**Hand-over after the customer visit: twin-disc window cleaning robot**

The customer is a household appliance brand. They sell under their own name and want us to make the product complete, 50,000 a year. Their buyers have tall or outward windows that are awkward to reach by hand. They want a robot that clings to the glass and walks over it on two turning cloth pads. It sits in the middle of the price range: cost matters, but returns matter as much.

What they need:

- It works on upright, framed panes down to 350 mm wide, on clean, damp glass, in outdoor air up to 40 °C.
- At most 330 x 165 x 90 mm, and at most 1.3 kg dry.
- It runs on their existing 24 V, 3.75 A adapter and is rated at 72 W. The plug is a 5.5 x 2.1 mm barrel with an M8 screw collar.
- If the mains fails, it stays on the glass for 15 minutes, also when it is a few years old.
- It wets the glass by itself and carries at least 50 ml of cleaning liquid.
- Their 4 mm safety rope ties to it, by a knot or a loop. A fall of 1 m must not tear it off; take 310 N.
- One hand puts it on and takes it off: 100 N of push from a palm, 80 N of pull from the fingers.
- The owner changes and washes the cloths without tools.
- It starts from a button on top, with a light that can be seen from across the room.

We are a plastics moulder with an assembly line. Our toolroom builds moulds with two side movements at most. The line has no skilled fitters, so nobody can shim or adjust gears by hand.

---

## What holds it on the glass

One pad stands while the other turns, so the standing pad must carry the robot alone. I take a friction of 0.5 on damp glass.

- The pads are 146 mm across as sewn, on axes 148 mm apart. That leaves 2 mm between them and makes the robot 294 mm long.
- Only the outer land of each pad is pressed on the glass, so it seals a circle of about 124 mm. At 3,200 Pa that gives 3,200 x π/4 x 0.124² = 39 N.
- Grip of one pad: 0.5 x 39 = 19 N. Torque to turn it: 19 N x 62 mm = 1.2 N m.

For the weight alone, the worst pose is the body level on an upright pane, with its dry weight 74 mm from the standing disc and 60 g of liquid at the far disc, 148 mm away. At 1.3 kg plus liquid, 13.3 N of weight and 1.03 N m of moment, added as squares, need 109% of the grip. The brief's mass limit is therefore too loose, and I set 1.2 kg filled, which needs 97%.

## Main choices

| Question | Chosen | Alternative | Why it loses |
|---|---|---|---|
| Source of suction | one radial fan in the middle | one fan per disc | two motors, drivers and balancing jobs; the gearboxes already fill the room over the discs |
| Disc motor | lying flat | upright over the gears | gears end at 34.6 mm, plus a 49.5 mm motor makes 84 mm, which leaves 6 mm for shell and handle |
| Reduction of 88 | two-start worm, then spur gears | one single-start worm | a 70 mm wheel; at a friction of 0.11 it passes 46%, or 1.1 N m, and 1.4 is needed |
| Wetting | mesh atomiser on the tank | pump, hose and jet | another motor and hose joints; a jet can flood the cloth and cost grip |
| Without mains | battery feeds fan and controller only | battery feeds everything | 72 W for 15 minutes takes 18 Wh, twice the chosen pack |

One fan has a price: both pads share a plenum, so a leak at one weakens the other. That can drop the robot, so the controller stops both discs when the board's pressure sensor reads less than 3,100 Pa, and both pads hold. At that limit 1.2 kg filled needs 97 x 3,200 / 3,100 = 100% of one pad's grip, so the stop must be set higher or the robot kept lighter. The sensor taps only the suction room of A1; how much weaker A2 can be at that reading has to be measured. Whether this stops the robot too often, and how large a leak the fan still holds against, has to be tested.

## Air from the cloth to the vents

Air passes through the cloth, between the disc's spokes, through a 12 x 31 mm port in the chassis and into the plenum. A rubber lip under the body runs on each disc and closes the 5 mm gap between them. The air leaves through slots in the port panel.

The 62 mm impeller runs at 21,500 rpm, a tip speed of 70 m/s. Its shaft takes 0.01 N m x 2,250 rad/s = 22.5 W, and the driver is limited to 30 W. On the battery the fan slows to 19,500 rpm, where I estimate 2,600 Pa and a draw of 22 W. The motor's base may reach about 110 °C in air of 40 °C (an estimate, to be tested), so its housing is glass-filled PBT. The fan floats on four silicone grommets and a foam gasket. The shell clears the collar round its motor, so a palm on the handle doesn't load the fan.

## Turning a disc

| Torque at the disc | N m |
|---|---|
| Pad | 1.2 |
| Lip seal: 7 N x 0.6 x 55 mm | 0.2 |
| Available: 28 mN m x 88 x 0.58 | 1.4 |
| Peak, at the motor's current limit | 2.0 |

The motor's 6,200 rpm become 70 rpm. An efficiency of 0.58 is the poor end for a greased worm, and there the rated torque has no margin, so the motors' heat in air of 40 °C has to be tested. At 0.66 it is 1.6 N m.

At 2 N m the gear teeth carry 2 / 0.0256 = 78 N, about 30 MPa at the acetal gear's roots. The pad's 20 N of side force acts 23 mm below the lower bearing, and the bearings stand 17.5 mm apart. It loads them with 46 and 26 N. The gear's teeth add up to 46 and 37 N, and the suction pushes with 39 N along the axis. That is at most 92 N across a bearing, where size 688 is rated at about 570 N static.

The worm leads at 11.5 degrees and doesn't lock. The motor bridge can brake the standing disc, and a gyroscope sees all but very slow creep.

The gear lid holds the motor, the worm's bearing, the pinion's pin and the upper output bearing. One moulding thus sets the worm's mesh. The spur gears' mesh also depends on the gear case, which holds the lower output bearing and the pin's other end. Nobody adjusts either mesh. In each moulding, the bearing and pin seats are sized in one set-up.

## Cloths that come off by hand

Each cloth is a bonnet with an elastic hem, stretched over a ring. The ring snaps into six slots of the disc. I estimate that the snaps hold 120 N, three times one pad's suction; this needs a pull test. Small pips keep the cloth from slipping on the ring. The ring stretches the cloth by 1.4 mm a side, so the pile must give way by at least 0.4 mm, or the two pads brush each other; a fitted pair has to be measured. The pads reach 3 mm beyond the shell at each end, so cloth meets the window frame first. Motor current and gyroscope then show the edge, which suits framed panes.

## Hand and rope

The fingers reach into a recess and under a flared stem, with 13.7 mm of height below the cap's edge. Two screws tie the stem to the shell, so the 80 N pull puts 40 N on each. Ribs above and below the handle's board pass the palm's push into the stem.

The rope runs through a 5 mm eye at one end of the chassis. A knot lies in a pocket clear of the pad, and a loop leaves by a window in the end wall.

## Pieces and processes

| Pieces | Material | Process and what it asks |
|---|---|---|
| Chassis, shell, port panel, plenum cover, trim, handle, button and rim, cleaning rings, tank and lid, nozzle | ABS | moulded; even walls, draft, cored pillars; the trim is painted |
| Light strip | PC | moulded, tinted |
| Gear cases and lids, fan housing | PBT-GF30 | moulded; gearbox seats sized afterwards |
| Drive discs, output gears, worm wheels | acetal | moulded; wheel teeth hobbed |
| Impeller, shroud | PA6-GF30 | moulded, welded, balanced |
| Disc hubs; pinions | sintered stainless steel; sintered bronze | pressed along one axis |
| Output shafts; worms; impeller hub | stainless steel 303; steel 11SMnPb30; brass | turned |
| Lip seals; tank plug | NBR; silicone | moulded, no flash on sealing edges |
| Pads | microfibre fabric | formed, sewn |
| Wick; gasket and battery pads | felt; foam | die-cut |
| Two boards | FR4 | etched, soldered |

At 50,000 a year moulds pay for nearly every shape. The chassis needs two slides, for the cooling slot and the rope's window.

Bought: motors, bearings, pinion pins, grommets, hem elastics, atomiser, battery, switches, socket, clips, O-rings, nuts, washers and screws.

## Wires

Eight leads plug into the main board, which lies over the gearbox away from the tank. No wire crosses a turning joint. The handle's lead lies in a loop, so the shell can be lifted before it is unplugged.

## Assembly and service

1. Build each gearbox upside down in its lid, grease it and close the case.
2. Fit toggle, gearboxes and the balanced fan to the chassis.
3. Add the tank, tested wet, then battery, port panel and main board.
4. Screw the handle to the shell through the trim, and close the shell from below.
5. Glue on the lip seals, screw on the discs and snap on the dressed rings.

Tank and atomiser are one spare part. With the cleaning rings off, six screws open the body.

## Check against the brief

The model below still lacks a standing disc that gives way when the body is upright, and an accelerometer on the board; it can't be released without them.

| Target | Result | Verdict |
|---|---|---|
| 330 x 165 x 90 mm; 350 mm panes | 294 x 146 x 79 mm | size met; walking on a 350 mm pane to be tested |
| 1.3 kg dry | 1.05 kg, estimated | to be tested by weighing |
| Holds on upright, damp glass | about 90% of one pad's grip at 1.05 kg, with 60 g of liquid taken at the far disc and without the hanging lead; about 115% with the body upright and the other pad turning | not met until the standing disc can give way and the board has an accelerometer, then to be tested with the lead hanging |
| Air up to 40 °C | fan motor is the hot spot | to be tested |
| 24 V, 72 W | 2.6 A x 24 V = 62 W with one disc turning; peaks of 3.7 A, 89 W | mean to be tested; open whether the customer allows peaks above 72 W; they leave only 0.05 A at the adapter, so the current limits' tolerance has to be worked out and the limits lowered to suit |
| Adapter's plug | 5.5 x 2.1 socket with M8 thread | met for a collar up to 13.5 mm across; the customer has to confirm theirs |
| 15 minutes without mains | 8.9 Wh / 22 W = 24 minutes; 19 with 80% of capacity left | to be tested |
| Wets the glass, 50 ml | about 60 ml | volume met; wetting to be tested |
| Rope, 310 N | eye tied to floor and end wall, its tube backed by the shell | to be tested |
| Handle, 100 and 80 N | load paths above | to be tested, also with thick fingers |
| Cloths without tools | elastic hem, snapped ring | no tool needed as drawn; the snaps' forces, and the cloth's fit after washing, to be tested |
| Button and light on top | 14 mm button, 67 mm red strip | met; visibility to be tested |
| Two side movements per mould | two at most | met |
| No gear adjusting | seats in lid and case set both meshes | no adjusting step; whether the play covers the seats' tolerances and the acetal's growth has to be worked out |
| Middle price, few returns | | not costed: pieces, moulds and line time have to be added up; life of brushes, gears and lip seals needs an endurance run |

The thinnest margin is the standing pad. The turning pad's reaction, up to 1.2 N m, counters the weight's moment or adds to it. Where it adds, the standing pad would slip, so with the body level the controller turns the other pad only the way that lifts the body. With the body upright there is no such moment to counter: 1.2 N m of reaction and 11 N of weight, added as squares, need about 115% of the grip. The standing disc's motor must then give way and let the body swing, which makes steering harder. Beside 11 N of weight the pad can take about 1.0 N m, and the lip seal already passes 0.2. What the idle motor and its gears pass when they are driven backwards from rest has to be measured, and how the swing is caught has to be worked out. In both poses the controller must know which way is down, so the board needs an accelerometer beside its gyroscope, which isn't in the model yet. Trials on glass have to confirm this gait. At a friction of 0.3, on glass that is too wet, one pad no longer holds the body level. The mist must therefore be dosed to keep the cloth only damp. Dew or rain can still wet the glass, so the controller stops both discs when the gyroscope shows a turn that it didn't order: two pads grip with 2 x 0.3 x 39 = 23 N, against 11 N of weight. The gyroscope can't see a straight slide, so a current below 0.75 A in the turning pad's motor stops them too: at 0.3, pad and seal ask 0.9 N m instead of 1.4, which takes at most 0.63 A instead of at least 0.86. Whether that shows early enough has to be tested.

design.py (build123d, millimetres) builds the pieces and their assembly, and ends with product, the parts list, where each made piece names the folder of its shop programs. Its other words: bodies: what moves as one, the first standing still; joins: how the copies of a body hold; joints: a tree, each at 0 in the pose drawn; holds_by: the pair that keeps a setting, or hand, or load; stops: copies that meet at the end of a range; couples: gears, screws, belts and cables; cables: drawn only; order: each copy with the way it comes from, and how far; show: about six seconds of the product at work; stands: false if it is held, hung or bolted down; mounted: what a wall, door or bench holds; yearly: how many are made in a year; spec: the ratings, loads, sizes and flows of such a product; drives: what moves each axis; tools: tool points with their payload. Part 1 of 3:

FILE: design.py
"""Twin-disc window cleaning robot. Heights count from the glass; x runs from the button end to the rope end."""

import functools
import math

from build123d import *


def polar(r, angle):
    return r * math.cos(math.radians(angle)), r * math.sin(math.radians(angle))


# Mouldings and their screws
WALL, THIN, RIB, DRAFT = 2, 1.6, 1.4, 1
ROOT_R, SHUT_OFF = 0.5, 4  # radius at the roots of ribs and bosses, and the lean at which a mould's halves shut on each other
BOSS_D, PILOT_D, CLEAR_D, PILOT_DEPTH = 6, 2.3, 3.2, 10.5  # for 2.9 thread-forming screws
SMALL_PILOT_D, SMALL_CLEAR_D = 1.7, 2.4  # for 2.2 thread-forming screws
FIT, FLOAT = 0.1, 0.2  # play of a moulded hub on its flats, and end float in a stack of mouldings

# Body: a racetrack whose half-round ends are centred at +-BODY_X
BODY_X, BODY_R, SIDE_WALL = 71.5, 72.5, 2.4
BELLY_Z, BELLY_R, BAND_Z, SEAM_Z, TOP_Z = 21, 62, 25, 37, 66.5
FLOOR_Z = BELLY_Z + WALL
SHOULDER_R, SHOULDER_Z, LEAN = 16, 65.3, 0.8
LIP_H, LIP_T = 2, 1.1  # half lap at the seam
FEED_X, FEED_Y, FEED_T = 45, 63.5, 1.2  # rib through which the shell is gated
ROPE_X, ROPE_D, ROPE_TUBE_D = 134, 5, 8  # eye for a 4 mm safety rope
KNOT_X, KNOT_D, KNOT_TOP, ROPE_EXIT = 135, 12, 34, (9, 7.6)  # pocket for its knot, and its way out through the end wall
SLOT_X, SLOT_Z, SLOT_L, SLOT_H, SLOT_FRAME_H = -32.5, 28.8, 31, 1.2, 2.6  # cooling slot in the near band
PILLARS = [(124.5, 33), (-113, 47), (-124.5, -33), (113, -47), (27, 63), (-27, -63)]
PILLAR_Z, PILLAR_D, PILLAR_BORE, PILLAR_FLOOR = 47, 8.8, 6.2, 2.5

# Recess and handle
RECESS_X, RECESS_R, RECESS_RIM = 36.5, 37.3, 1.4
LEDGE_Z, WELL_Z, WELL_R = 64.6, 58.6, 29
DISH_R, NECK_R, NECK_Z = 9, 14, 69.5
STEM_X, STEM_R, STEM_FLOOR, STEM_LIP_H = 41, 12, 1.5, 1.5
CAP_X, CAP_R, CAP_Z, CAP_TOP = 37.5, 19.2, 74.8, 79
CEILING_Z = CAP_TOP - THIN
BUTTON_X, BUTTON_D, RIM_D, BUTTON_SUNK, BUTTON_TRAVEL = -37.5, 14, 18, 0.3, 0.3
STRIP_X, STRIP_L, STRIP_W = 6.5, 67, 2
STRIP_FEET = [(-22.5, 0), (37, 0)]  # on bare board, beyond the row of LEDs and resistors
HANDLE_SCREWS = [(-36, 0), (36, 0)]
CAP_SCREWS = [(x, y) for x in (-18, 30) for y in (-7, 7)]
KEY_BOARD_Z, KEY_BOARD_T, KEY_BOARD_W, KEY_H, KEY_PLUG_X = 72, 1, 20, 1.5, -27
KEY_Z = KEY_BOARD_Z + KEY_BOARD_T

# Pads, cleaning rings and drive discs
AXIS_X = 74
PAD_R, PAD_H, PAD_EDGE, CLOTH = 73, 16, 7, 4
HEM_R, HEM_BEND, HEM_TOP, CORD_D, STRETCH = 58, 4.5, 17.5, 2, 1.4
FORM_R = PAD_R - CLOTH
RING_R, RING_SEAT_R, RING_RIBS, LAND_R, RELIEF = FORM_R + STRETCH, 52, 18, 57, 1
PIPS, PIP_R, PIP_D, PIP_H = 36, 62, 1.8, 0.8
SNAPS, SNAP_R, SNAP_W, SNAP_T, SNAP_PROUD, BARB, BARB_ANGLE, SLOT_LEAD = 6, 48, 12, 1.5, 2.2, 0.6, 55, 0.7
DISC_R, DISC_Z, DISC_TOP, SPOKES, SPOKE_W, WINDOW_R = 57, 14, 16, 6, 8, (15, 43)
HUB_Z, HUB_NOSE_D, HUB_FLATS, HUB_CORNERS, HUB_HEX, DISC_BOSS_D, DISC_WASHER = 8, 11.2, 14.5, 16, (10.3, 16.5), 20, (9, 0.8)
SEAL_R, SEAL_W, SEAL_T, SEAL_LIP_R, SEAL_TIP, SEAL_PRELOAD = 48.5, 3, 1.2, 55.5, 0.6, 0.5

# Gearbox, about its output axis: worm 44:2, then spur 64:16
SPUR_M, GEAR_TEETH, PINION_TEETH, WORM_M, WHEEL_TEETH, WORM_STARTS, WORM_D = 0.8, 64, 16, 0.8, 44, 2, 8
BACKLASH, MESH_PLAY = 0.08, 0.05
HELIX = math.degrees(math.asin(WORM_STARTS * WORM_M / WORM_D))
LEAD = math.pi * WORM_D * math.tan(math.radians(HELIX))
WHEEL_D = WORM_M * WHEEL_TEETH / math.cos(math.radians(HELIX))
WHEEL_LEAD = math.pi * WHEEL_D / math.tan(math.radians(HELIX))
IDLER_ANGLE = 43
IDLER = polar(SPUR_M * (GEAR_TEETH + PINION_TEETH) / 2 + MESH_PLAY, IDLER_ANGLE)
WORM_Y = IDLER[1] + (WHEEL_D + WORM_D) / 2 + MESH_PLAY
WORM_X, WORM_L, WORM_COLLAR, WORM_COLLAR_D, WORM_NECK, WORM_NECK_D, WORM_GROOVE, WORM_BORE = 16.5, 14, 10, 5.8, 4, 5, 0.6, 2.25
TIP_BEARING_D, TIP_BORE, TIP_BEARING_W, TIP_CLIP, CHEEK = 10, 3, 4, (2.3, 0.65), 1.5  # 623-ZZ bearing at the worm's tip; DIN 6799 size 2.3
TIP_X, TIP_JOURNAL_D, TIP_JOURNAL_L = WORM_X + WORM_L + WORM_NECK, TIP_BORE + 0.004, 5.8
GEAR_Z, GEAR_W, GEAR_HUB_D, GEAR_RIM_R, GEAR_RIBS = 26.8, 7.8, 16, 22.4, 6
WHEEL_Z, WHEEL_W, WHEEL_FLOOR, WHEEL_WEB_R = 35.2, 5.6, 1.4, (8.9, 14.8)
WHEEL_TOP, MOTOR_Z, PINION_Z = WHEEL_Z + WHEEL_W, WHEEL_Z + WHEEL_W / 2, GEAR_Z - FIT
PINION_H = WHEEL_TOP - WHEEL_FLOOR - PINION_Z
CASE_Z, CASE_TOP, CASE_R, CASE_BACK, CASE_END, GALLERY_Z = 24.2, 44, 27.2, 4, 55.8, 32.4
GALLERY = [(CASE_BACK, 2.2), (44.6, 2.2, 19), (41, 51, 2), (CASE_BACK, CASE_END, 2)]  # the room of worm and wheel
CASE_BOSS_D, CASE_BOSS_Z, NOTCH_W = 20.4, 19, 23
LID_TOP = CASE_TOP + WALL
MOUNT_EARS = [polar(33, 130), polar(33, 305), (10, 61)]
LID_EARS = [polar(31.4, 225), (26, 57.2)]
LID_POSTS = [(19, 10.6), (19, -10.6)]
BEARING_D, BEARING_BORE, BEARING_W, BEARING_Z = 16, 8, 5, (20.5, 38)  # 688-2RS bearings, whose seals shut the suction room
SEAT_D, SEAT_LIP_D = BEARING_D - 0.06, 13.5
PIN_D, PIN_L, PIN_Z, PIN_CHAMFER = 3, 24, 23.4, 0.5  # ISO 2338 pin
PIN_CORE_D, PIN_SEAT_D, PIN_RUN_D, PIN_TOP = 2.7, PIN_D - 0.03, PIN_D + 0.03, PIN_Z + PIN_L
SHAFT_Z, SHAFT_D, SHAFT_NECK_D, SHAFT_FLATS, DISC_FLATS, FLATS_TOP = HUB_Z + 0.5, 11.4, 9.8, 10, 6, BEARING_Z[0] + 0.3
JOURNAL_D, CLIP_Z, CLIP_GROOVE = BEARING_BORE - 0.01, GEAR_Z + GEAR_W + FIT, (8, 1.1)  # g6 journals; DIN 6799 size 8
TAP_DEPTH, DRILL_DEPTH = 7.5, 10
MOTOR_X, MOTOR_D, MOTOR_L, MOTOR_PILOT, MOTOR_HOLES, MOTOR_SHAFT = 1.5, 27.7, 47, 10, 16, 2.3  # size 395 motor face
TAG_L, TAG_GAP = 4, 18

# Plenum and fan
PLENUM_L, PLENUM_W, PLENUM_TOP, PORT_X, PORT_L, PORT_W = 86, 38, 30, 34.3, 12, 31
GASKET_T, GASKET_W, COVER_Z = 2, 5, 31.4
GASKET_SIZE = (PLENUM_L + 2, PLENUM_W + 3)
COVER_TOP = COVER_Z + WALL
FAN_SCREWS = [(x, y) for x in (-39, 39) for y in (-24.8, 24.8)]
FAN_PINS, FLANGE_W = [(39, 16), (39, -16)], 9.6
GROMMET_BORE, GROMMET_WAIST, GROMMET_D, GROMMET_LIP, GROMMET_SET = 4.4, 6, 8, 1.5, 1.3
VOLUTE_R, VOLUTE_STEP, VOLUTE_TURN, OUTLET_W, OUTLET_L, FAN_TOP = 33.75, 1.75, -45, 12, 30, 48
IMPELLER_R, EYE_R, BLADES, BLADE_T, PLATE_T, GROOVE, BALANCE_LAND = 31, 13, 9, 1.2, 1.5, 0.4, (2.5, 0.8)
SHROUD_Z, BACK_Z, FAN_HUB_Z, FAN_HUB_TOP, FAN_HUB_D, FAN_HUB_COLLAR = 35.1, 41.7, 38, 44, 6, (7, 2)
FAN_SHAFT, FAN_SEAT, FAN_PILOT, FAN_MOTOR_D, FAN_BASE_H, FAN_MOTOR_H = 4, 3, 8, 28, 4.5, 13.5
FAN_HUB_BORE = FAN_SEAT - 0.015
FAN_HOLES = [polar(9, a) for a in (0, 120, 240)]
FAN_MOTOR_Z, FLANGE_TOP, GUARD_R, GUARD_TOP, FAN_LEADS = FAN_TOP + 0.8, COVER_TOP + THIN, 15.2, 56.2, 205
FAN_WAY_D = 2 * GUARD_R + 5  # the shell's well passes over the motor's collar when a hand presses on the handle

# Spray: a mesh atomiser on the tank's nose mists the glass ahead of the rope end
SPRAY_TURN, SPRAY_DIP, SPRAY_R, SPRAY_Z = -24, 20, 58.5, 41.7  # its aim, and its place on the tank's leaning wall


def nose(out, aside):
    """A point in plan, measured along the spray from the centre of the rope end, and to its left."""
    (x, y), (dx, dy) = polar(out, SPRAY_TURN), polar(aside, SPRAY_TURN + 90)
    return BODY_X + x + dx, y + dy


ATOMISER_D, ATOMISER_BORE, ATOMISER_T, ATOMISER_SET = 19, 9, 4, 3.4
NOZZLE_D, NOZZLE_LAND, HORN_D, HORN_END, WICK_HOLE = 22, 1.2, 14.6, 72, 8
TANK_Z, TANK_TOP, NOSE_R, NOSE_W = 25.5, 54, 62.4, 26
TANK = [(2, -66, 6), (90, -66, 10), (106, -42, 8), (*nose(NOSE_R, -NOSE_W / 2), 2), (*nose(NOSE_R, NOSE_W / 2), 2), (112, -8, 4), (96, -33, 8), (84, -43, 8), (2, -43, 5)]
TANK_LUGS, TANK_LUG_TURNS = [(-2.5, -50), (103, -55.5)], (0, 146)
FILLER, FILLER_D, FILLER_BORE = (12, -53.5), 12, 9
WICK_W, WICK_T, WICK_PIN_D, WICK_NOSE, WICK_TIP = 7, 3, 3, 46, SPRAY_R + 1.7
WICK = [nose(WICK_NOSE, 0), (100.5, -37.5), (87, -54), (26, -54), (10, -54)]
WICK_PINS, WICK_Z = [WICK[0], *WICK[2:4]], SPRAY_Z - 0.5 - WICK_T / 2

# Electrics
BOARD_Z, BOARD_T, BOARD_R, BOARD_W, BOARD_EDGE = 50.5, 1.6, 58, 100, -76
BOARD_PILLARS = [(-116, 16), (-119.5, -7.5)]
BOARD_SCREWS = BOARD_PILLARS + [(-AXIS_X - x, -y) for x, y in LID_POSTS]
SENSOR, TUBE_D, SPIGOT_D, SPIGOT_BORE, SPIGOT_L = (-113, 1.5), 4, 3, 1.2, 7  # for 2 x 4 tube
SOCKETS = {"motor A1": -37.5, "atomiser": -30, "fan": -18.5, "handle": -4.5, "motor A2": 6, "toggle": 15.2, "inlet": 26, "battery": 37.5}  # y of each on the board's edge
BATTERY, BATTERY_SIZE, FOAM_T, FOAM_SET = (-69, 46.5), (54, 28, 20), 2, 1.4
FOAM_SIZE = (BATTERY_SIZE[0] - 6, BATTERY_SIZE[1] - 6)
BATTERY_Z = FLOOR_Z + FOAM_SET
BATTERY_TOP = BATTERY_Z + BATTERY_SIZE[2]
PANEL_X, PANEL_L, PANEL_Z, PANEL_TOP, PANEL_Y, PANEL_T, PANEL_TAB = -10, 54, 29, 47, 72.2, 2.5, 2.5
GUIDE_TOP, BUTTRESS_L, BUTTRESS_X = PANEL_TOP - 1, 10, [PANEL_X + side * (PANEL_L / 2 + PANEL_TAB - 1) for side in (-1, 1)]
JACK_X, JACK_Z, VENT_X, VENTS, VENT_PITCH = -25.5, 38, 0.5, 6, 4.4
POCKET_D, POCKET_Y, JACK_BACK = 14, 65.2, 13
TOGGLE, TOGGLE_THROW = (-9, 56), 20

UP = (Align.CENTER, Align.CENTER, Align.MIN)
DOWN = (Align.CENTER, Align.CENTER, Align.MAX)
CENTRE = [(0, 0)]
CUT = Mode.SUBTRACT
NOSE = Pos(BODY_X, 0, 0) * Rot(0, 0, SPRAY_TURN)
SPRAY = NOSE * Pos(SPRAY_R, 0, SPRAY_Z) * Rot(0, 90 + SPRAY_DIP, 0)


# ---------------------------------------------------------------- sketches and features


def outline(*points, plane=Plane.XY):
    """A closed outline through (u, v) or (u, v, corner radius)."""
    with BuildSketch(plane) as sketch:
        with BuildLine():
            Polyline([p[:2] for p in points], close=True)
        make_face()
        for u, v, radius in (p for p in points if len(p) == 3):
            fillet(sketch.vertices().sort_by_distance((u, v, 0))[0], radius)
    return sketch.sketch


def profile(*points):
    """A half section through (radius, height)."""
    return outline(*points, plane=Plane.XZ)


def circles(spots, d):
    with BuildSketch() as sketch:
        with Locations(*spots):
            Circle(d / 2)
    return sketch.sketch


def oblong(length, width, radius, at=(0, 0)):
    with BuildSketch() as sketch:
        with Locations(at):
            RectangleRounded(length, width, radius)
    return sketch.sketch


def racetrack(length, width, at=(0, 0)):
    with BuildSketch() as sketch:
        with Locations(at):
            SlotOverall(length, width)
    return sketch.sketch


def bars(lines, width=RIB):
    """Round-ended bars, each from one point to another."""
    with BuildSketch() as sketch:
        for a, b in lines:
            with Locations(((a[0] + b[0]) / 2, (a[1] + b[1]) / 2)):
                SlotCenterToCenter(math.dist(a, b), width, rotation=math.degrees(math.atan2(b[1] - a[1], b[0] - a[0])))
    return sketch.sketch


def flatted(d, flats):
    """A circle with two flats."""
    with BuildSketch() as sketch:
        Circle(d / 2)
        Rectangle(2 * d, flats, mode=Mode.INTERSECT)
    return sketch.sketch


def hexagon(flats, corners):
    """A hexagon whose corners are turned off."""
    with BuildSketch() as sketch:
        RegularPolygon(flats / 2, 6, major_radius=False)
        Circle(corners / 2, mode=Mode.INTERSECT)
    return sketch.sketch


def teeth(module, count, pitch_d=None, play=0):
    """Involute teeth, 20 degrees, one of them on +x; with play, the socket that takes them."""
    pitch = (pitch_d or module * count) / 2
    base, root, tip = pitch * math.cos(math.radians(20)), pitch - 1.25 * module + play, pitch + module + play
    involute = lambda r: math.degrees(math.sqrt((r / base) ** 2 - 1) - math.acos(base / r))
    half = lambda r: 90 / count - math.degrees((BACKLASH - play) / 2 / pitch) + involute(pitch) - involute(max(r, base))
    start = max(root, base)
    radii = (start, (start + tip) / 2, tip)
    with BuildSketch() as sketch:
        with BuildLine():
            for k in range(count):
                at = 360 * k / count
                for side in (-1, 1):
                    ThreePointArc(*[polar(r, at + side * half(r)) for r in radii])
                    if root < base:
                        Line(polar(root, at + side * half(root)), polar(base, at + side * half(base)))
                ThreePointArc(polar(tip, at - half(tip)), polar(tip, at), polar(tip, at + half(tip)))
                ThreePointArc(polar(root, at + half(root)), polar(root, at + 180 / count), polar(root, at + 360 / count - half(root)))
        make_face()
    return sketch.sketch


def prism(sketch, z0, z1, draft=DRAFT, mode=Mode.ADD):
    """The sketch at z0, drawn to z1; it narrows on the way by the draft."""
    faces = [Pos(0, 0, z0) * (f if f.normal_at().Z * (z1 - z0) > 0 else -f) for f in sketch.faces()]
    extrude(faces, amount=abs(z1 - z0), taper=draft, mode=mode)


def drafted(sketch, z0, z1, angle=DRAFT):
    """A solid like prism's, for outlines of many arcs: extruded straight, then drafted."""
    with BuildPart() as body:
        prism(sketch, z0, z1, 0)
        sides = body.faces().sort_by(Axis.Z)[1:-1]
        draft(sides, Plane((0, 0, z0), z_dir=(0, 0, z1 - z0)), angle)
    return body.part


def pegs(spots, z0, z1, d, draft=DRAFT, mode=Mode.ADD):
    prism(circles(spots, d), z0, z1, draft, mode)


def holes(spots, z0, z1, d, draft=0):
    pegs(spots, z0, z1, d, draft, CUT)


def pilots(spots, z0, z1):
    holes(spots, z0, z1, PILOT_D, 0.6)


def level(shapes, z):
    return shapes.filter_by_position(Axis.Z, z - 0.001, z + 0.001)


def from_axis(edge):
    return math.hypot(edge.center().X, edge.center().Y)


def roots(part, z, way=1):
    """The inside corners in which walls, ribs and bosses rise from the level face at z or, with way -1, hang from it."""
    floors = [face for face in level(part.faces().filter_by(Plane.XY), z) if face.normal_at().Z * way > 0]
    walls = {edge for face in part.faces() if (face.center().Z - z) * way > 0.1 for edge in face.edges()}
    return ShapeList(edge for floor in floors for edge in floor.edges() if edge in walls)


def root_d(d, height, draft=DRAFT):
    """The size at the root of what is d across at its tip."""
    return d + 2 * height * math.tan(math.radians(draft))


def oval(section, half, mode=Mode.ADD):
    """A half section swept round a racetrack whose ends are centred at +-half."""
    face = (Pos(half, 0, 0) * Rot(0, 0, -90) * section).face()
    end, side = Solid.revolve(face, 180, Axis((half, 0, 0), (0, 0, 1))), Solid.extrude(face, (-2 * half, 0, 0))
    add(end.fuse(side, Rot(0, 0, 180) * end, Rot(0, 0, 180) * side), mode=mode)


def turned(*points, at=(0, 0), mode=Mode.ADD):
    """A half section revolved about an upright axis."""
    revolve(Pos(*at) * profile(*points), Axis((*at, 0), (0, 0, 1)), mode=mode)


def both_drives(spots):
    """Points of the gearbox, in the frame of the robot: A1, then A2."""
    return [(side * (AXIS_X + x), side * y) for side in (-1, 1) for x, y in spots]


def panel_outline(play=0):
    """The port panel seen along y; it is widest at the seam."""
    half = PANEL_L / 2 + play
    right = [(half - 1, PANEL_Z - play), (half, SEAM_Z), (half, SEAM_Z + LIP_H), (half - 1, PANEL_TOP + play)]
    return Pos(PANEL_X, 0, 0) * profile(*right, *[(-x, z) for x, z in reversed(right)])


def panel_opening():
    with BuildPart() as opening:
        extrude(Pos(0, BODY_R - 2 * SIDE_WALL, 0) * panel_outline(0.2), amount=3 * SIDE_WALL, dir=(0, 1, 0))
    return opening.part


def spray_opening():
    """The way of the nozzle through the end wall, half in the chassis and half in the shell."""
    with BuildPart() as opening:
        with BuildSketch(Plane(NOSE * Location(Plane.YZ.offset(BODY_R - 2 * SIDE_WALL)))):
            with Locations((0, SEAM_Z + 0.2)):
                SlotOverall(HORN_D + 2.6, HORN_D + 0.4, rotation=90)
        extrude(amount=3 * SIDE_WALL)
    return opening.part


# ---------------------------------------------------------------- body


@functools.cache
def shell_body():
    with BuildPart() as body:
        oval(profile((0, SEAM_Z), (BODY_R, SEAM_Z), (BODY_R - LEAN, SHOULDER_Z, SHOULDER_R), (RECESS_R, TOP_Z), (0, TOP_Z)), BODY_X)
    return body.part


@functools.cache
def chassis_body():
    with BuildPart() as body:
        oval(profile((0, BELLY_Z), (BELLY_R, BELLY_Z), (BODY_R - 0.3, BAND_Z, 0.8), (BODY_R, SEAM_Z), (0, SEAM_Z)), BODY_X)
    return body.part


def make_shell():
    inner, rebate, step = BODY_R - SIDE_WALL, BODY_R - LIP_T, SEAM_Z + LIP_H + 0.2
    bx, by = BATTERY
    with BuildPart() as room:
        oval(profile((0, SEAM_Z), (inner, SEAM_Z), (inner, step), (inner - 0.5, SHOULDER_Z - WALL, SHOULDER_R - WALL), (RECESS_R, TOP_Z - WALL), (0, TOP_Z - WALL)), BODY_X)
        oval(profile((0, WELL_Z - WALL), (WELL_R + 0.8, WELL_Z - WALL, 1.5 * WALL), (RECESS_R - 0.5, LEDGE_Z - WALL, WALL / 2), (RECESS_R + WALL, LEDGE_Z - WALL, 0.6),
                     (RECESS_R + WALL + 0.1, TOP_Z), (0, TOP_Z)), RECESS_X, CUT)
        fillet(room.edges(Select.NEW), ROOT_R)
        # The screw bosses and their roots are slim, so that the shoulder doesn't sink over them
        holes(PILLARS, TOP_Z, PILLAR_Z, root_d(BOSS_D - 0.2, TOP_Z - PILLAR_Z, 0.5), 0.5)
        fillet(room.edges(Select.NEW), ROOT_R / 2)
        # Ribs that keep the battery down
        prism(bars([((bx, by + y), (bx + 22, by + y)) for y in (-2, 7)], 1.5), TOP_Z, BATTERY_TOP + FOAM_SET, 0.5, CUT)
        fillet(room.edges(Select.NEW), ROOT_R)
        # The feed rib's foot takes the gate, clear of the chassis; the lip's rebate passes behind it
        prism(bars([((FEED_X, FEED_Y), (FEED_X, BODY_R))], root_d(FEED_T, TOP_Z - SEAM_Z, 0.5)), TOP_Z, SEAM_Z, 0.5, CUT)
        fillet(room.edges(Select.NEW).filter_by_position(Axis.Z, SEAM_Z + 0.1, TOP_Z), ROOT_R)
        oval(profile((inner - 1.5, SEAM_Z), (rebate + 0.3, SEAM_Z), (rebate, SEAM_Z + 0.4), (rebate - 0.05, step, ROOT_R), (inner - 1.2, step, ROOT_R)), BODY_X)
    with BuildPart() as shell:
        add(shell_body())
        add(room.part, mode=CUT)
        # The well under the trim, with sockets for the stem and ways for the fan motor and the handle's plug
        oval(profile((0, WELL_Z), (WELL_R, WELL_Z, WALL / 2), (RECESS_R - 1.3, LEDGE_Z), (RECESS_R + 0.1, LEDGE_Z, ROOT_R), (RECESS_R + 0.15, TOP_Z + 1), (0, TOP_Z + 1)), RECESS_X, CUT)
        pegs(HANDLE_SCREWS, WELL_Z, WELL_Z + 1.5, BOSS_D + 2.8)
        fillet(roots(shell.part, WELL_Z).filter_by(lambda edge: edge.is_closed), ROOT_R)
        holes(HANDLE_SCREWS, WELL_Z, WELL_Z + 1.5, BOSS_D + 0.3)
        holes(HANDLE_SCREWS, WELL_Z, WELL_Z - WALL, CLEAR_D)
        holes(CENTRE, WELL_Z, WELL_Z - WALL, FAN_WAY_D)
        prism(oblong(8, 13, 2, (KEY_PLUG_X + 2, 0)), WELL_Z, WELL_Z - WALL, 0, CUT)
        pilots(PILLARS, PILLAR_Z, PILLAR_Z + 15.5)
        holes([(ROPE_X, 0)], PILLAR_Z, TOP_Z, root_d(ROPE_TUBE_D + 0.4, TOP_Z - PILLAR_Z), DRAFT)
        add(panel_opening(), mode=CUT)
        add(spray_opening(), mode=CUT)
    return shell.part


def rope_eye():
    """The safety rope's tube, which ends flush with the shell's shoulder, and the block under it, which is tied to the floor and the end wall."""
    with BuildPart() as eye:
        prism(oblong(2 * (KNOT_D + 2 * WALL), root_d(KNOT_D + 2 * WALL, 6), 6, (KNOT_X + KNOT_D / 2 + WALL, 0)), FLOOR_Z, SEAM_Z)
        pegs([(ROPE_X, 0)], SEAM_Z, TOP_Z, root_d(ROPE_TUBE_D, TOP_Z - SEAM_Z))
        fillet(roots(eye.part, SEAM_Z), WALL / 2)
        add(shell_body() + chassis_body(), mode=Mode.INTERSECT)
    return eye.part


def rope_exit():
    """The window through which the rope leaves above the pad; the wall under it stays as a guard."""
    width, height = ROPE_EXIT
    with BuildPart() as window:
        with BuildSketch(Plane.YZ.offset(BODY_X + BODY_R)):
            with Locations((0, KNOT_TOP + 0.8 - height / 2)):
                RectangleRounded(width, height, 2.5)
        extrude(amount=-2 * SIDE_WALL, taper=12)
    return window.part


def band_slot():
    """The cooling slot and its shallow frame, which one slide forms."""
    with BuildPart() as slot:
        for height, depth in ((SLOT_H, SIDE_WALL + 0.8), (SLOT_FRAME_H, 0.7)):
            with BuildSketch(Plane.XZ.offset(BODY_R)):
                with Locations((SLOT_X, SLOT_Z - height / 2)):
                    RectangleRounded(SLOT_L, height, 0.5)
            extrude(amount=-depth)
    return slot.part


def make_chassis():
    inner, lip, lip_top = BODY_R - SIDE_WALL, BODY_R - LIP_T - 0.2, SEAM_Z + LIP_H
    axes = both_drives(CENTRE)
    (bx, by), (bl, bw, _) = BATTERY, BATTERY_SIZE
    px, py, tab_y = (bl + RIB) / 2 + 0.2, (bw + RIB) / 2 + 0.2, PANEL_Y - PANEL_T - WALL - 0.2 - RIB / 2
    posts = [(both_drives(MOUNT_EARS), CASE_TOP - WALL), (BOARD_PILLARS, BOARD_Z), (TANK_LUGS, TANK_TOP - WALL)]
    with BuildPart() as room:
        oval(profile((0, FLOOR_Z), (BELLY_R - 0.4, FLOOR_Z, WALL), (inner - 0.2, BAND_Z + 1.3, SIDE_WALL / 2), (inner, lip_top), (inner, TOP_Z), (0, TOP_Z)), BODY_X)
        # Pillars for the screws of shell, gearboxes, board and tank
        for spots, top, d in [(PILLARS, PILLAR_Z, PILLAR_D), *[(*post, BOSS_D) for post in posts]]:
            holes(spots, BELLY_Z, top, root_d(d, top - BELLY_Z), DRAFT)
            fillet(room.edges(Select.NEW), ROOT_R)
        # The battery's pocket
        prism(bars([((bx + x, by - 8), (bx + x, by + 6)) for x in (-px, px)] + [((bx - 14, by + y), (bx + 20, by + y)) for y in (-py, py)]), FLOOR_Z - 1, FLOOR_Z + 10, 0.5, CUT)
        fillet(room.edges(Select.NEW), ROOT_R)
        # Buttresses behind the port panel's guides take the push and the leverage of the plug
        prism(bars([((x, tab_y - 0.4), (x, tab_y - BUTTRESS_L)) for x in BUTTRESS_X], THIN), FLOOR_Z - 1, GUIDE_TOP, 0.5, CUT)
        fillet(room.edges(Select.NEW), ROOT_R)
    with BuildPart() as chassis:
        add(chassis_body())
        oval(profile((0, SEAM_Z), (lip, SEAM_Z), (lip - 0.05, lip_top, 0.3), (inner - 1, lip_top), (inner - 1, TANK_TOP), (0, TANK_TOP)), BODY_X)
        fillet(roots(chassis.part, SEAM_Z), ROOT_R)
        add(room.part, mode=CUT)
        # Plenum
        prism(oblong(PLENUM_L, PLENUM_W, 5), FLOOR_Z, PLENUM_TOP)
        prism(oblong(PLENUM_L - 2 * WALL, PLENUM_W - 2 * WALL, 3), PLENUM_TOP, FLOOR_Z, mode=CUT)
        # Pins for the fan's grommets, whose length sets the rubber's squeeze
        pegs(FAN_SCREWS, FLOOR_Z, COVER_Z - GROMMET_SET, GROMMET_D - 0.6)
        pegs(FAN_SCREWS, COVER_Z - GROMMET_SET, FLANGE_TOP + GROMMET_SET, GROMMET_BORE + 0.15, 0.5)
        # Seats of the gearboxes, with the O-ring's room, and beads that centre the lip seals
        bead = SEAL_R + SEAL_W + FIT
        for at in axes:
            turned((12.3, FLOOR_Z), (14.3, FLOOR_Z), (14.2, CASE_Z), (12.4, CASE_Z), at=at)
            turned((bead, BELLY_Z), (bead + 1.3, BELLY_Z), (bead + 1.1, BELLY_Z - 0.8), (bead + 0.2, BELLY_Z - 0.8), at=at)
        # Rests of the tank, and the pressure sensor's tap
        prism(bars([((x, -59), (x, -46)) for x in (32, 80)] + [(nose(44, -6), nose(44, 6))]), FLOOR_Z, TANK_Z)
        pegs([SENSOR], FLOOR_Z, FLOOR_Z + SPIGOT_L, SPIGOT_D + 0.3)
        fillet(roots(chassis.part, FLOOR_Z), ROOT_R)
        add(panel_opening(), mode=CUT)
        add(band_slot(), mode=CUT)
        add(spray_opening(), mode=CUT)
        # The rope's eye, with both mouths eased
        add(rope_eye())
        bore = ROPE_D / 2
        turned((0, KNOT_TOP - 1), (bore + 2.4, KNOT_TOP - 1), (bore + 2.4, KNOT_TOP), (bore + 0.25, KNOT_TOP, 2), (bore, WELL_Z), (bore + 0.9, TOP_Z), (0, TOP_Z), at=(ROPE_X, 0), mode=CUT)
        # A stopper knot lies in this pocket, clear of the pad; a loop goes out by the window
        half = KNOT_D / 2 + 0.2
        add(drafted(outline((KNOT_X - half, -half, 4), (KNOT_X + half, -half, 1), (KNOT_X + half, half, 1), (KNOT_X - half, half, 4)), BELLY_Z, KNOT_TOP), mode=CUT)
        add(rope_exit(), mode=CUT)
        # Pillars and pins take their screws at the top, and are cored from below
        holes(PILLARS, BELLY_Z, PILLAR_Z - PILLAR_FLOOR, root_d(PILLAR_BORE, PILLAR_Z - BELLY_Z), DRAFT)
        holes(PILLARS, PILLAR_Z, PILLAR_Z - PILLAR_FLOOR, CLEAR_D)
        for spots, top in posts:
            pilots(spots, top, top - PILOT_DEPTH)
            holes(spots, BELLY_Z, top - PILOT_DEPTH - THIN, 3.8, DRAFT)
        holes(FAN_SCREWS, FLANGE_TOP + GROMMET_SET, COVER_Z - 3.8, SMALL_PILOT_D, 0.6)
        holes(FAN_SCREWS, BELLY_Z, COVER_Z - 3.8 - THIN, 3.8, DRAFT)
        # Guides of the port panel, which back its tabs to the top and are tied to the wall
        for side in (-1, 1):
            x = PANEL_X + side * (PANEL_L / 2 + PANEL_TAB + 0.3 + RIB / 2)
            prism(bars([((x - side * 4, tab_y), (x, tab_y))]), FLOOR_Z + 1, GUIDE_TOP, 0.5)
            prism(bars([((x, tab_y + 0.2), (x, inner))]), BAND_Z, lip_top - 0.5, 0.5)
        # The plenum's port to each disc, and the holes of gearboxes, filler, toggle and tap
        for side in (-1, 1):
            prism(oblong(PORT_L, PORT_W, 2, (side * PORT_X, 0)), FLOOR_Z, BELLY_Z, mode=CUT)
        holes(axes, FLOOR_Z, BELLY_Z, CASE_BOSS_D + 0.3)
        holes([FILLER], FLOOR_Z, BELLY_Z, FILLER_D + 0.5)
        holes([TOGGLE], FLOOR_Z, BELLY_Z, 6.2)
        prism(bars([((TOGGLE[0] - 4, TOGGLE[1] + y), (TOGGLE[0] + 4, TOGGLE[1] + y)) for y in (-4.9, 4.9)]), FLOOR_Z, FLOOR_Z + 3)
        holes([SENSOR], BELLY_Z, FLOOR_Z + SPIGOT_L, SPIGOT_BORE, 0.6)
    return chassis.part


def make_port_panel():
    back = PANEL_Y - PANEL_T
    with BuildPart() as panel:
        extrude(Pos(0, back, 0) * panel_outline(), amount=PANEL_T, dir=(0, 1, 0))
        with Locations(*[(PANEL_X + side * (PANEL_L / 2 - 0.5), back - WALL / 2, JACK_Z) for side in (-1, 1)]):
            Box(2 * PANEL_TAB + 1, WALL, PANEL_TOP - PANEL_Z - 2)
        # The power socket lies flush in a pocket, which takes the plug's collar
        for y, depth, d, mode in ((back, back - POCKET_Y + WALL, POCKET_D + 2 * THIN, Mode.ADD), (PANEL_Y, PANEL_Y - POCKET_Y, POCKET_D, CUT), (POCKET_Y, WALL, 8.3, CUT)):
            with BuildSketch(Plane.XZ.offset(-y)):
                with Locations((JACK_X, JACK_Z)):
                    Circle(d / 2)
            extrude(amount=depth, taper=DRAFT, mode=mode)
        with BuildSketch(Plane.XZ.offset(-PANEL_Y)):
            with Locations((VENT_X, JACK_Z)), GridLocations(VENT_PITCH, 0, VENTS, 1):
                SlotOverall(13, 2.4, rotation=90)
        extrude(amount=PANEL_T, mode=CUT)
    return panel.part


# ---------------------------------------------------------------- handle


def make_recess_trim():
    opening = STEM_R - 1.5
    with BuildPart() as trim:
        oval(profile((RECESS_R, LEDGE_Z, ROOT_R), (RECESS_R - 0.05, TOP_Z), (RECESS_R - RECESS_RIM, TOP_Z), (17.5, 57, DISH_R), (NECK_R, NECK_Z), (opening, NECK_Z),
                     (opening + 0.05, NECK_Z - THIN), (12.8, NECK_Z - THIN, THIN / 2), (16.5, 54.7, DISH_R + THIN), (35.7, LEDGE_Z)), RECESS_X)
    return trim.part


def cap_ribs():
    """Ribs above and below the board, which lead a push on the cap into the stem."""
    return bars(zip(CAP_SCREWS[:2], CAP_SCREWS[2:]), 1.1)


def make_handle_stem():
    floor, lip = NECK_Z + STEM_FLOOR, CAP_R - THIN - 0.15
    slot = lambda x, r, z: Pos(0, 0, z) * racetrack(2 * (x + r), 2 * r)
    with BuildPart() as stem:
        loft([slot(STEM_X, STEM_R, NECK_Z), slot(CAP_X, lip, CAP_Z)], ruled=True)
        prism(slot(CAP_X, lip, 0), CAP_Z, CAP_Z + STEM_LIP_H)
        loft([slot(STEM_X - 1.5, STEM_R - 0.6, floor), slot(CAP_X, lip - 1.5, CAP_Z + 0.5), slot(CAP_X, lip - 1.4, CAP_Z + STEM_LIP_H)], ruled=True, mode=CUT)
        fillet(level(stem.edges(), CAP_Z + 0.5), STEM_FLOOR / 2)
        # Rests of the board, bosses that reach down to the shell, and the plug's window
        pegs(CAP_SCREWS + [(BUTTON_X - 4, 0)], floor, KEY_BOARD_Z, 4.4)
        prism(cap_ribs(), floor, KEY_BOARD_Z)
        fillet(roots(stem.part, floor), ROOT_R)
        holes(CAP_SCREWS, NECK_Z, KEY_BOARD_Z, SMALL_CLEAR_D)
        pegs(HANDLE_SCREWS, NECK_Z, WELL_Z, root_d(BOSS_D - 0.2, NECK_Z - WELL_Z))
        fillet(roots(stem.part, NECK_Z, -1), ROOT_R)
        pilots(HANDLE_SCREWS, WELL_Z, NECK_Z)
        prism(oblong(8, 12, 1, (KEY_PLUG_X, 0)), NECK_Z, floor, 0, CUT)
    return stem.part


def make_handle_cap():
    with BuildPart() as cap:
        oval(profile((CAP_R - THIN, CAP_Z), (CAP_R, CAP_Z, 0.5), (CAP_R - 0.1, CAP_TOP, 0.9), (0, CAP_TOP), (0, CEILING_Z), (CAP_R - THIN - 0.05, CEILING_Z)), CAP_X)
        holes([(BUTTON_X, 0)], CEILING_Z, CAP_TOP, RIM_D + 0.2)
        prism(racetrack(STRIP_L + 0.2, STRIP_W + 0.2, (STRIP_X, 0)), CEILING_Z, CAP_TOP, 0, CUT)
        pegs(CAP_SCREWS, CEILING_Z, KEY_Z, 4.7)
        prism(cap_ribs(), CEILING_Z, KEY_Z, 0.6)
        holes(CAP_SCREWS, KEY_Z, CEILING_Z + 0.6, SMALL_PILOT_D)
    return cap.part


def make_button_rim():
    bore, r, step = BUTTON_D / 2 + 0.2, RIM_D / 2, CEILING_Z - 1 + FLOAT
    with BuildPart() as rim:
        turned((bore, step), (bore, CAP_TOP - 0.3), (bore + 0.4, CAP_TOP), (r - 0.3, CAP_TOP), (r, CAP_TOP - 0.3), (r, CEILING_Z),
               (r + 0.9, CEILING_Z), (r + 1, KEY_Z), (r - 0.2, KEY_Z), (r - 0.3, step))
    return rim.part


def make_button():
    r, top, flange = BUTTON_D / 2, CAP_TOP - BUTTON_SUNK, CEILING_Z - 1
    with BuildPart() as button:
        turned((0, KEY_Z + KEY_H), (0.8, KEY_Z + KEY_H), (0.85, KEY_Z + KEY_H + 0.6), (1.2, top - 1.4), (r - 1.4, top - 1.4), (r - 1.3, flange - 1), (r + 1.3, flange - 1),
               (r + 1.3, flange), (r, flange), (r - 0.05, top, 0.5), (0, top))
    return button.part


def make_light_strip():
    flange = CEILING_Z - 1.2
    with BuildPart() as strip:
        prism(racetrack(STRIP_L, STRIP_W, (STRIP_X, 0)), flange, CAP_TOP, 0.5)
        prism(racetrack(STRIP_L, 6, (STRIP_X + 2, 0)), flange, CEILING_Z)
        pegs(STRIP_FEET, flange, KEY_Z, 2.2)
    return strip.part


def make_handle_board():
    with BuildPart() as board:
        prism(racetrack(2 * CAP_X + KEY_BOARD_W, KEY_BOARD_W), 0, KEY_BOARD_T, 0)
        holes(CAP_SCREWS, 0, KEY_BOARD_T, SMALL_CLEAR_D)
    return board.part


def make_main_board():
    with BuildPart() as board:
        with BuildSketch():
            Circle(BOARD_R)
            with Locations((BOARD_EDGE + BODY_X, 0)):
                Rectangle(BOARD_R, BOARD_W, align=(Align.MAX, Align.CENTER), mode=Mode.INTERSECT)
        extrude(amount=BOARD_T)
        holes([(x + BODY_X, y) for x, y in BOARD_SCREWS], 0, BOARD_T, CLEAR_D)
        holes([(BOARD_EDGE + BODY_X - 4.6, SOCKETS["inlet"])], 0, BOARD_T, 3)  # peg of the Micro-Fit socket
    return board.part


# ---------------------------------------------------------------- discs


def make_pad():
    """A microfibre bonnet: the fan draws through its face, and the elastic cord in its hem draws it shut over the ring."""
    # The cloth is drawn smooth and at its sewn size, without its pile and the hem's gathers
    with BuildPart() as pad:
        turned((0, 0), (PAD_R, 0, PAD_EDGE), (PAD_R, PAD_H, PAD_EDGE), (HEM_R + CLOTH, PAD_H, HEM_BEND - CLOTH), (HEM_R + CLOTH, HEM_TOP), (HEM_R, HEM_TOP),
               (HEM_R, PAD_H - CLOTH, HEM_BEND), (FORM_R, PAD_H - CLOTH, PAD_EDGE - CLOTH), (FORM_R, CLOTH, PAD_EDGE - CLOTH), (0, CLOTH))
    return pad.part


# Each arm presses with about 9 N at the barb's crest. At a friction of 0.2 the six ramps hold about 120 N, three times a pad's suction;
#   a ring goes on with 35 N, and is peeled off at its rim with 30 N
SNAP_LEAN = (DISC_TOP - CLOTH - RELIEF) * math.tan(math.radians(SHUT_OFF))  # the mould's plug shuts on this cone between the arms
SNAP_FACE = [(SNAP_R + SNAP_LEAN, CLOTH + RELIEF), (SNAP_R, DISC_TOP), (SNAP_R - BARB, DISC_TOP + BARB / math.tan(math.radians(BARB_ANGLE)))]


def make_cleaning_ring():
    floor, inner, top, edge, tip = CLOTH + WALL, CLOTH + RELIEF + WALL, PAD_H - CLOTH, PAD_EDGE - CLOTH, DISC_TOP + SNAP_PROUD
    (bore, low), seat, back = SNAP_FACE[0], RING_SEAT_R + WALL, SNAP_R + SNAP_T + SNAP_LEAN - 0.05
    with BuildPart() as arms:
        turned(*SNAP_FACE, (SNAP_R + 0.1, tip), (SNAP_R + SNAP_T - 0.3, tip), (SNAP_R + SNAP_T, DISC_TOP + 1), (back, inner, THIN / 2), (RING_SEAT_R, inner), (RING_SEAT_R, low))
        side = [(SNAP_W / 2 + 0.1, CLOTH), (SNAP_W / 2 - 0.1, DISC_TOP + 0.8), (SNAP_W / 2 - 1.8, tip)]
        blade = outline(*side, *[(-y, z) for y, z in reversed(side)], plane=Plane.YZ.offset(SNAP_R - 5))
        extrude([Rot(0, 0, 360 * k / SNAPS) * blade.face() for k in range(SNAPS)], amount=10, both=True, mode=Mode.INTERSECT)
    with BuildPart() as pocket:
        # One of the pockets between the ribs; its floor follows the relief under it
        with BuildSketch(mode=Mode.PRIVATE) as sector:
            Circle(RING_R - edge + 0.3)
            Circle(seat - 0.15, mode=CUT)
            ribs = [polar(2 * RING_R, way * 180 / RING_RIBS) for way in (-1, 1)]
            add(outline((0, 0), *ribs), mode=Mode.INTERSECT)
            add(bars([((0, 0), end) for end in ribs], 1), mode=CUT)
            fillet(sector.vertices(), 1.2)
        add(drafted(sector.sketch, DISC_Z, CLOTH))
        turned((0, 0), (RING_R, 0), (RING_R, floor), (LAND_R + 0.8, floor, WALL / 2), (LAND_R - 0.2, inner, WALL / 2), (0, inner), mode=CUT)
        fillet(pocket.edges(Select.NEW), THIN / 2)
    with BuildPart() as ring:
        # Only the outer land presses the cloth, so that the suction reaches out to it
        turned((bore, low), (LAND_R - RELIEF, low, WALL / 2), (LAND_R, CLOTH), (RING_R, CLOTH, edge), (RING_R, top, edge), (seat + 1.4, top, ROOT_R),
               (seat + 1.3, DISC_Z), (RING_SEAT_R + 0.15, DISC_Z), (RING_SEAT_R, inner, THIN / 2), (bore - WALL * math.tan(math.radians(SHUT_OFF)), inner))
        with PolarLocations(0, RING_RIBS, 180 / RING_RIBS):
            add(pocket.part, mode=CUT)
        add(arms.part)
        # Pips bite into the cloth, which would otherwise slip on the ring sooner than on the glass
        pegs([polar(PIP_R, 360 * k / PIPS) for k in range(PIPS)], CLOTH, CLOTH - PIP_H, PIP_D, 20)
    return ring.part


def hub_hexagon():
    return hexagon(HUB_FLATS, HUB_CORNERS)


def hub_bore(out=0):
    return flatted(BEARING_BORE + 0.05 + 2 * out, DISC_FLATS + 0.05 + 2 * out)


def hub_body():
    top, r = BEARING_Z[0], HUB_NOSE_D / 2
    with BuildPart() as body:
        turned((0, HUB_Z), (r, HUB_Z), (r, top - 0.2), (r - 0.2, top - 0.2), (r - 0.25, top), (0, top))
        prism(hub_hexagon(), *HUB_HEX, 0)
    return body.part


def make_disc_hub():
    """Moulded into the disc. The disc's screw clamps it against the lower bearing's inner ring, metal on metal."""
    with BuildPart() as hub:
        add(hub_body())
        prism(hub_bore(), HUB_Z, BEARING_Z[0], 0, CUT)
        add(drafted(hub_bore(0.45), BEARING_Z[0], BEARING_Z[0] - 0.3, 45), mode=CUT)
    return hub.part


def make_drive_disc():
    spokes = [360 * (k + 0.5) / SPOKES for k in range(SPOKES)]
    boss, low, high, rib, cone = DISC_BOSS_D / 2, HUB_HEX[0] - 1.5, HUB_HEX[1] + 1.5, WINDOW_R[1] + 1.6, SNAP_R - BARB - 0.3
    with BuildPart() as disc:
        # The rib's cone leads the ring's barbs to their circle
        turned((0, low), (boss - 0.2, low), (boss, DISC_Z), (rib, DISC_Z), (rib + 0.1, low + 1.2), (rib + 1, low + 1.2), (cone, DISC_Z),
               (DISC_R, DISC_Z), (DISC_R, DISC_TOP), (boss, DISC_TOP), (boss - 0.1, high), (0, high))
        with BuildSketch(Plane.XY.offset(DISC_Z)) as windows:
            Circle(WINDOW_R[1])
            Circle(WINDOW_R[0], mode=CUT)
            add(bars([(polar(WINDOW_R[0] - 2, a), polar(DISC_R, a)) for a in spokes], SPOKE_W), mode=CUT)
            fillet(windows.vertices(), 2)
        extrude(amount=WALL, mode=CUT)
        # The spokes' ribs carry the suction's load, and are as deep as the boss
        prism(bars([(polar(boss - 1, a), polar(rib, a)) for a in spokes], 1.5), DISC_Z, low)
        # Six slots take the ring's snaps, each with a lead-in all round
        with BuildSketch(mode=Mode.PRIVATE) as slots:
            Circle(SNAP_R + SNAP_T + BARB + 0.2)
            Circle(SNAP_R - 0.05, mode=CUT)
            with PolarLocations(SNAP_R, SNAPS):
                Rectangle(10, SNAP_W + 0.4, mode=Mode.INTERSECT)
        prism(slots.sketch, DISC_Z, DISC_TOP, 0, CUT)
        mouths = [edge for edge in disc.edges().filter_by_position(Axis.Z, DISC_Z, DISC_Z) if SNAP_R - 0.1 < from_axis(edge) < RING_SEAT_R]
        chamfer(mouths, SLOT_LEAD)
        add(hub_body(), mode=CUT)
    return disc.part


# The lip is drawn as moulded, 0.5 into the disc, which bends it with about 2 N; the suction adds 5 N. It drags 0.2 N m at a friction of 0.6
def make_lip_seal():
    out, root, tip = SEAL_R + SEAL_W, BELLY_Z - SEAL_T, DISC_TOP - SEAL_PRELOAD
    with BuildPart() as seal:
        turned((SEAL_R, BELLY_Z), (out, BELLY_Z), (out, root), (SEAL_LIP_R, tip + SEAL_TIP), (SEAL_LIP_R - SEAL_TIP, tip), (out - 2 * SEAL_TIP, root), (SEAL_R, root))
    return seal.part


# ---------------------------------------------------------------- gearbox


def gear_room(out):
    """The lower room, of gear and pinion, grown by out."""
    with BuildSketch() as sketch:
        Circle(CASE_R + out)
        with Locations(IDLER):
            Circle(SPUR_M * (PINION_TEETH + 2) / 2 + 1.4 + out)
        for side in (-1, 1):
            fillet(sketch.vertices().sort_by_distance((*polar(CASE_R + out, IDLER_ANGLE + side * 20), 0))[0], 1.5 * WALL - out)
    return sketch.sketch

def case_outline(out):
    """The upper room, grown by out."""
    with BuildSketch() as sketch:
        add(outline(*GALLERY))
        if out:
            offset(amount=out)
        Circle(CASE_R + out)
        fillet(sketch.vertices().sort_by_distance((CASE_R, 0, 0))[0], 5 - out)
        fillet(sketch.vertices().sort_by_distance((CASE_BACK, CASE_R, 0))[0], 1.5 * WALL - out)
    return sketch.sketch


def ears(spots):
    """Lugs from the case's wall to each spot."""
    inward = lambda x, y: (x, y - 4) if y > WORM_Y else polar(CASE_R + 2, math.degrees(math.atan2(y, x)))
    return bars([(inward(*spot), spot) for spot in spots], BOSS_D + 1.2)


def motor_plate(play=0):
    """The lid's plate for the motor, seen along x; with play, the case's notch for it."""
    half, foot = NOTCH_W / 2 + play, GALLERY_Z + FLOAT - play
    lean = (CASE_TOP - foot) * math.tan(math.radians(SHUT_OFF))
    return outline((WORM_Y - half + lean, foot), (WORM_Y + half - lean, foot), (WORM_Y + half, CASE_TOP), (WORM_Y - half, CASE_TOP), plane=Plane.YZ)


def saddle(r, x0, x1):
    """Cuts a seat on the worm's axis that is open, and widens, toward the case."""
    with BuildSketch(Plane.YZ.offset(x0)) as seat:
        with Locations((WORM_Y, MOTOR_Z)):
            Circle(r)
            Polygon((-r, 0), (-r - 0.03, -2), (-r - 0.6, -6), (r + 0.6, -6), (r + 0.03, -2), (r, 0), align=None)
    extrude(seat.sketch, amount=x1 - x0, dir=(1, 0, 0), mode=CUT)


def motor_holes():
    """The motor's screw holes, which one slide forms."""
    with BuildPart() as bores:
        with BuildSketch(Plane.YZ.offset(MOTOR_X)):
            with Locations((WORM_Y, MOTOR_Z)), GridLocations(MOTOR_HOLES, 0, 2, 1):
                Circle(2.7 / 2)
        extrude(amount=CASE_BACK - MOTOR_X)
    return bores.part


def case_body(out):
    """The case's outside, or with out 0 its room; the corners round its two floors keep the wall even."""
    with BuildPart() as body:
        for sketch, floor in ((gear_room(out), CASE_Z + WALL - out), (case_outline(out), GALLERY_Z - out)):
            with BuildPart() as tub:
                add(drafted(sketch, CASE_TOP, floor))
                fillet(level(tub.edges(), floor), WALL / 2 + out)
    return body.part


def make_gear_case(stock=0):
    """stock: what the mould leaves in the bearing's seat for boring; the pin's hole is then still unreamed."""
    floor, seat, seat_z, thrust = CASE_Z + WALL, (SEAT_D - stock) / 2, BEARING_Z[0], PINION_Z - FIT
    with BuildPart() as case:
        add(case_body(WALL))
        prism(ears(MOUNT_EARS), CASE_TOP, CASE_TOP - WALL)
        pegs(LID_EARS, CASE_TOP, CASE_TOP - PILOT_DEPTH, BOSS_D + 0.4)
        add(case_body(0), mode=CUT)
        # The mouth's chamfer leads the lid's lip in, and clears its root
        chamfer(level(case.faces(), CASE_TOP)[0].inner_wires()[0].edges(), ROOT_R)
        holes(MOUNT_EARS, CASE_TOP, CASE_TOP - WALL, CLEAR_D)
        pilots(LID_EARS, CASE_TOP, CASE_TOP - PILOT_DEPTH + THIN)
        # Lower bearing: the boss goes through the chassis floor
        turned((0, CASE_Z), (CASE_BOSS_D / 2, CASE_Z), (CASE_BOSS_D / 2 - 0.1, CASE_BOSS_Z + 0.5), (CASE_BOSS_D / 2 - 0.6, CASE_BOSS_Z), (0, CASE_BOSS_Z))
        fillet(roots(case.part, CASE_Z, -1), ROOT_R)
        turned((0, CASE_BOSS_Z), (SEAT_LIP_D / 2, CASE_BOSS_Z), (SEAT_LIP_D / 2, seat_z), (seat, seat_z), (seat, floor - 0.6 - stock / 2), (SEAT_D / 2 + 0.6, floor), (0, floor), mode=CUT)
        # A cone leads the pinion's pin into its hole
        pegs([IDLER], floor, thrust, 8)
        pegs([IDLER], CASE_Z, PIN_Z - FIT, 7)
        hole = (PIN_CORE_D if stock else PIN_RUN_D) / 2
        turned((0, PIN_Z - FIT), (hole, PIN_Z - FIT), (hole, thrust - 2.2 + hole), (2.2, thrust), (0, thrust), at=IDLER, mode=CUT)
        # A pad keeps the worm's bearing in its saddle
        pegs([(TIP_X + TIP_BEARING_W / 2, WORM_Y)], GALLERY_Z, MOTOR_Z - TIP_BEARING_D / 2 - 0.03, TIP_BEARING_W - 0.4)
        extrude(Pos(MOTOR_X, 0, 0) * motor_plate(FLOAT), amount=CASE_BACK - MOTOR_X + WALL, dir=(1, 0, 0), mode=CUT)
    return case.part


def make_gear_lid(stock=0):
    mouth, seat, seat_top, thrust = BEARING_Z[1] - 0.6, (SEAT_D - stock) / 2, BEARING_Z[1] + BEARING_W, WHEEL_TOP + FLOAT
    with BuildPart() as block:
        prism(oblong(TIP_BEARING_W + 2 * CHEEK + 0.3, TIP_BEARING_D + 2.9, 1, (TIP_X + TIP_BEARING_W / 2, WORM_Y)), CASE_TOP, MOTOR_Z - 3.2, 0.6)
        holes([IDLER], MOTOR_Z - 4, CASE_TOP, WHEEL_D + 2 * WORM_M + 1.4, 0.6)
        saddle(TIP_BEARING_D / 2 + 0.02, TIP_X - FIT / 2, TIP_X + TIP_BEARING_W + FIT / 2)
        saddle(TIP_BEARING_D / 2 - 1.4, TIP_X - 2 * CHEEK, TIP_X + TIP_BEARING_W + 2 * CHEEK)
    with BuildPart() as lid:
        with BuildSketch(Plane.XY.offset(CASE_TOP)):
            add(case_outline(WALL))
            add(ears(MOUNT_EARS + LID_EARS))
            with Locations((MOTOR_X, WORM_Y)):
                Rectangle(2 * WALL, NOTCH_W, align=(Align.MIN, Align.CENTER))
        extrude(amount=WALL)
        add(drafted(case_outline(-0.1), CASE_TOP, CASE_TOP - 1, 10))
        add(drafted(case_outline(-1.5), CASE_TOP - 1, CASE_TOP, 3), mode=CUT)
        # Bosses of the upper bearing and the pinion's pin, and posts for the main board
        pegs(CENTRE, CASE_TOP, mouth, CASE_BOSS_D)
        pegs([IDLER], CASE_TOP, thrust, 7)
        pegs([IDLER], LID_TOP, PIN_TOP + 1.3, 6.4)
        pegs(LID_POSTS, LID_TOP, BOARD_Z, BOSS_D + 0.2)
        pegs(LID_POSTS, CASE_TOP, WHEEL_TOP + 0.4, BOSS_D - 0.6)
        fillet(roots(lid.part, CASE_TOP, -1) + roots(lid.part, LID_TOP), ROOT_R)
        pilots(LID_POSTS, BOARD_Z, BOARD_Z - PILOT_DEPTH + 2.1)
        holes(MOUNT_EARS + LID_EARS, CASE_TOP, LID_TOP, CLEAR_D)
        # The motor's plate, and the saddle whose cheeks take the worm's thrust both ways
        with BuildPart() as plate:
            extrude(Pos(MOTOR_X, 0, 0) * motor_plate(), amount=2 * WALL, dir=(1, 0, 0))
            prism(oblong(4 * WALL, 2 * NOTCH_W, 0.5, (CASE_BACK + 0.06 - 2 * WALL, WORM_Y)), CASE_TOP, GALLERY_Z, 0.6, Mode.INTERSECT)
            prism(oblong(WALL, NOTCH_W - 1, 0.5, (CASE_BACK, WORM_Y)), CASE_TOP, CASE_TOP - 1)
            saddle(MOTOR_PILOT / 2 + 0.03, MOTOR_X, CASE_BACK + 1)
            add(motor_holes(), mode=CUT)
        add(block.part)
        saddle(MOTOR_PILOT / 2 + 0.03, CASE_BACK, CASE_BACK + WALL)
        # The upper bearing's seat
        turned((0, mouth), (SEAT_D / 2 + 0.6, mouth), (seat, BEARING_Z[1] + stock / 2), (seat, seat_top), (SEAT_LIP_D / 2, seat_top), (SEAT_LIP_D / 2, CASE_TOP), (0, CASE_TOP), mode=CUT)
        # The pinion's pin is pressed home on the flat floor of its seat; the reamer stops where the pin's chamfer begins
        hole = (PIN_CORE_D if stock else PIN_SEAT_D) / 2
        turned((0, thrust), (1.9, thrust), (hole, thrust + 1.9 - hole), (hole, PIN_TOP - PIN_CHAMFER), (PIN_CORE_D / 2, PIN_TOP), (0, PIN_TOP), at=IDLER, mode=CUT)
    return lid.part


def make_output_gear():
    web = (GEAR_W - 2.4) / 2
    with BuildPart() as gear:
        extrude(teeth(SPUR_M, GEAR_TEETH), amount=GEAR_W)
        with BuildSketch(mode=Mode.PRIVATE) as pockets:
            Circle(GEAR_RIM_R)
            Circle(GEAR_HUB_D / 2, mode=CUT)
            add(bars([(polar(4, a), polar(GEAR_RIM_R + 2, a)) for a in range(30, 360, 360 // GEAR_RIBS)], THIN), mode=CUT)
            fillet(pockets.vertices(), 1)
        prism(pockets.sketch, 0, web, 0, CUT)
        prism(pockets.sketch, GEAR_W, GEAR_W - web, 0, CUT)
        prism(hexagon(SHAFT_FLATS + FIT / 2, SHAFT_D + FIT), 0, GEAR_W, 0, CUT)
        turned((0, 0), (SHAFT_FLATS / 2 + 0.35, 0), (SHAFT_FLATS / 2 - 0.15, 0.5), (0, 0.5), mode=CUT)
    return gear.part


def make_pinion():
    with BuildPart() as pinion:
        extrude(teeth(SPUR_M, PINION_TEETH), amount=PINION_H)
        r = PIN_RUN_D / 2
        turned((0, 0), (r, 0), (r, PINION_H - 0.3), (r + 0.3, PINION_H), (0, PINION_H), mode=CUT)
    return pinion.part


def wheel_recesses():
    """The blind spline that takes the pinion's own teeth, its lead-in, and the rings that core the wheel from both sides."""
    (inner, outer), depth, tip = WHEEL_WEB_R, (WHEEL_W - WALL) / 2, SPUR_M * (PINION_TEETH + 2) / 2
    prism(teeth(SPUR_M, PINION_TEETH, play=FIT), 0, WHEEL_W - WHEEL_FLOOR, 0, CUT)
    turned((0, 0), (tip + 0.5, 0), (tip - 2, 0.9), (0, 0.9), mode=CUT)
    turned((0, 0), (PIN_D / 2 + 0.2, 0), (PIN_D / 2 + 0.2, WHEEL_W - 0.4), (PIN_D / 2 + 0.6, WHEEL_W), (0, WHEEL_W), mode=CUT)
    for face, floor in ((0, depth), (WHEEL_W, WHEEL_W - depth)):
        turned((inner, face), (inner + 0.1, floor, 0.5), (outer - 0.1, floor, 0.5), (outer, face), mode=CUT)
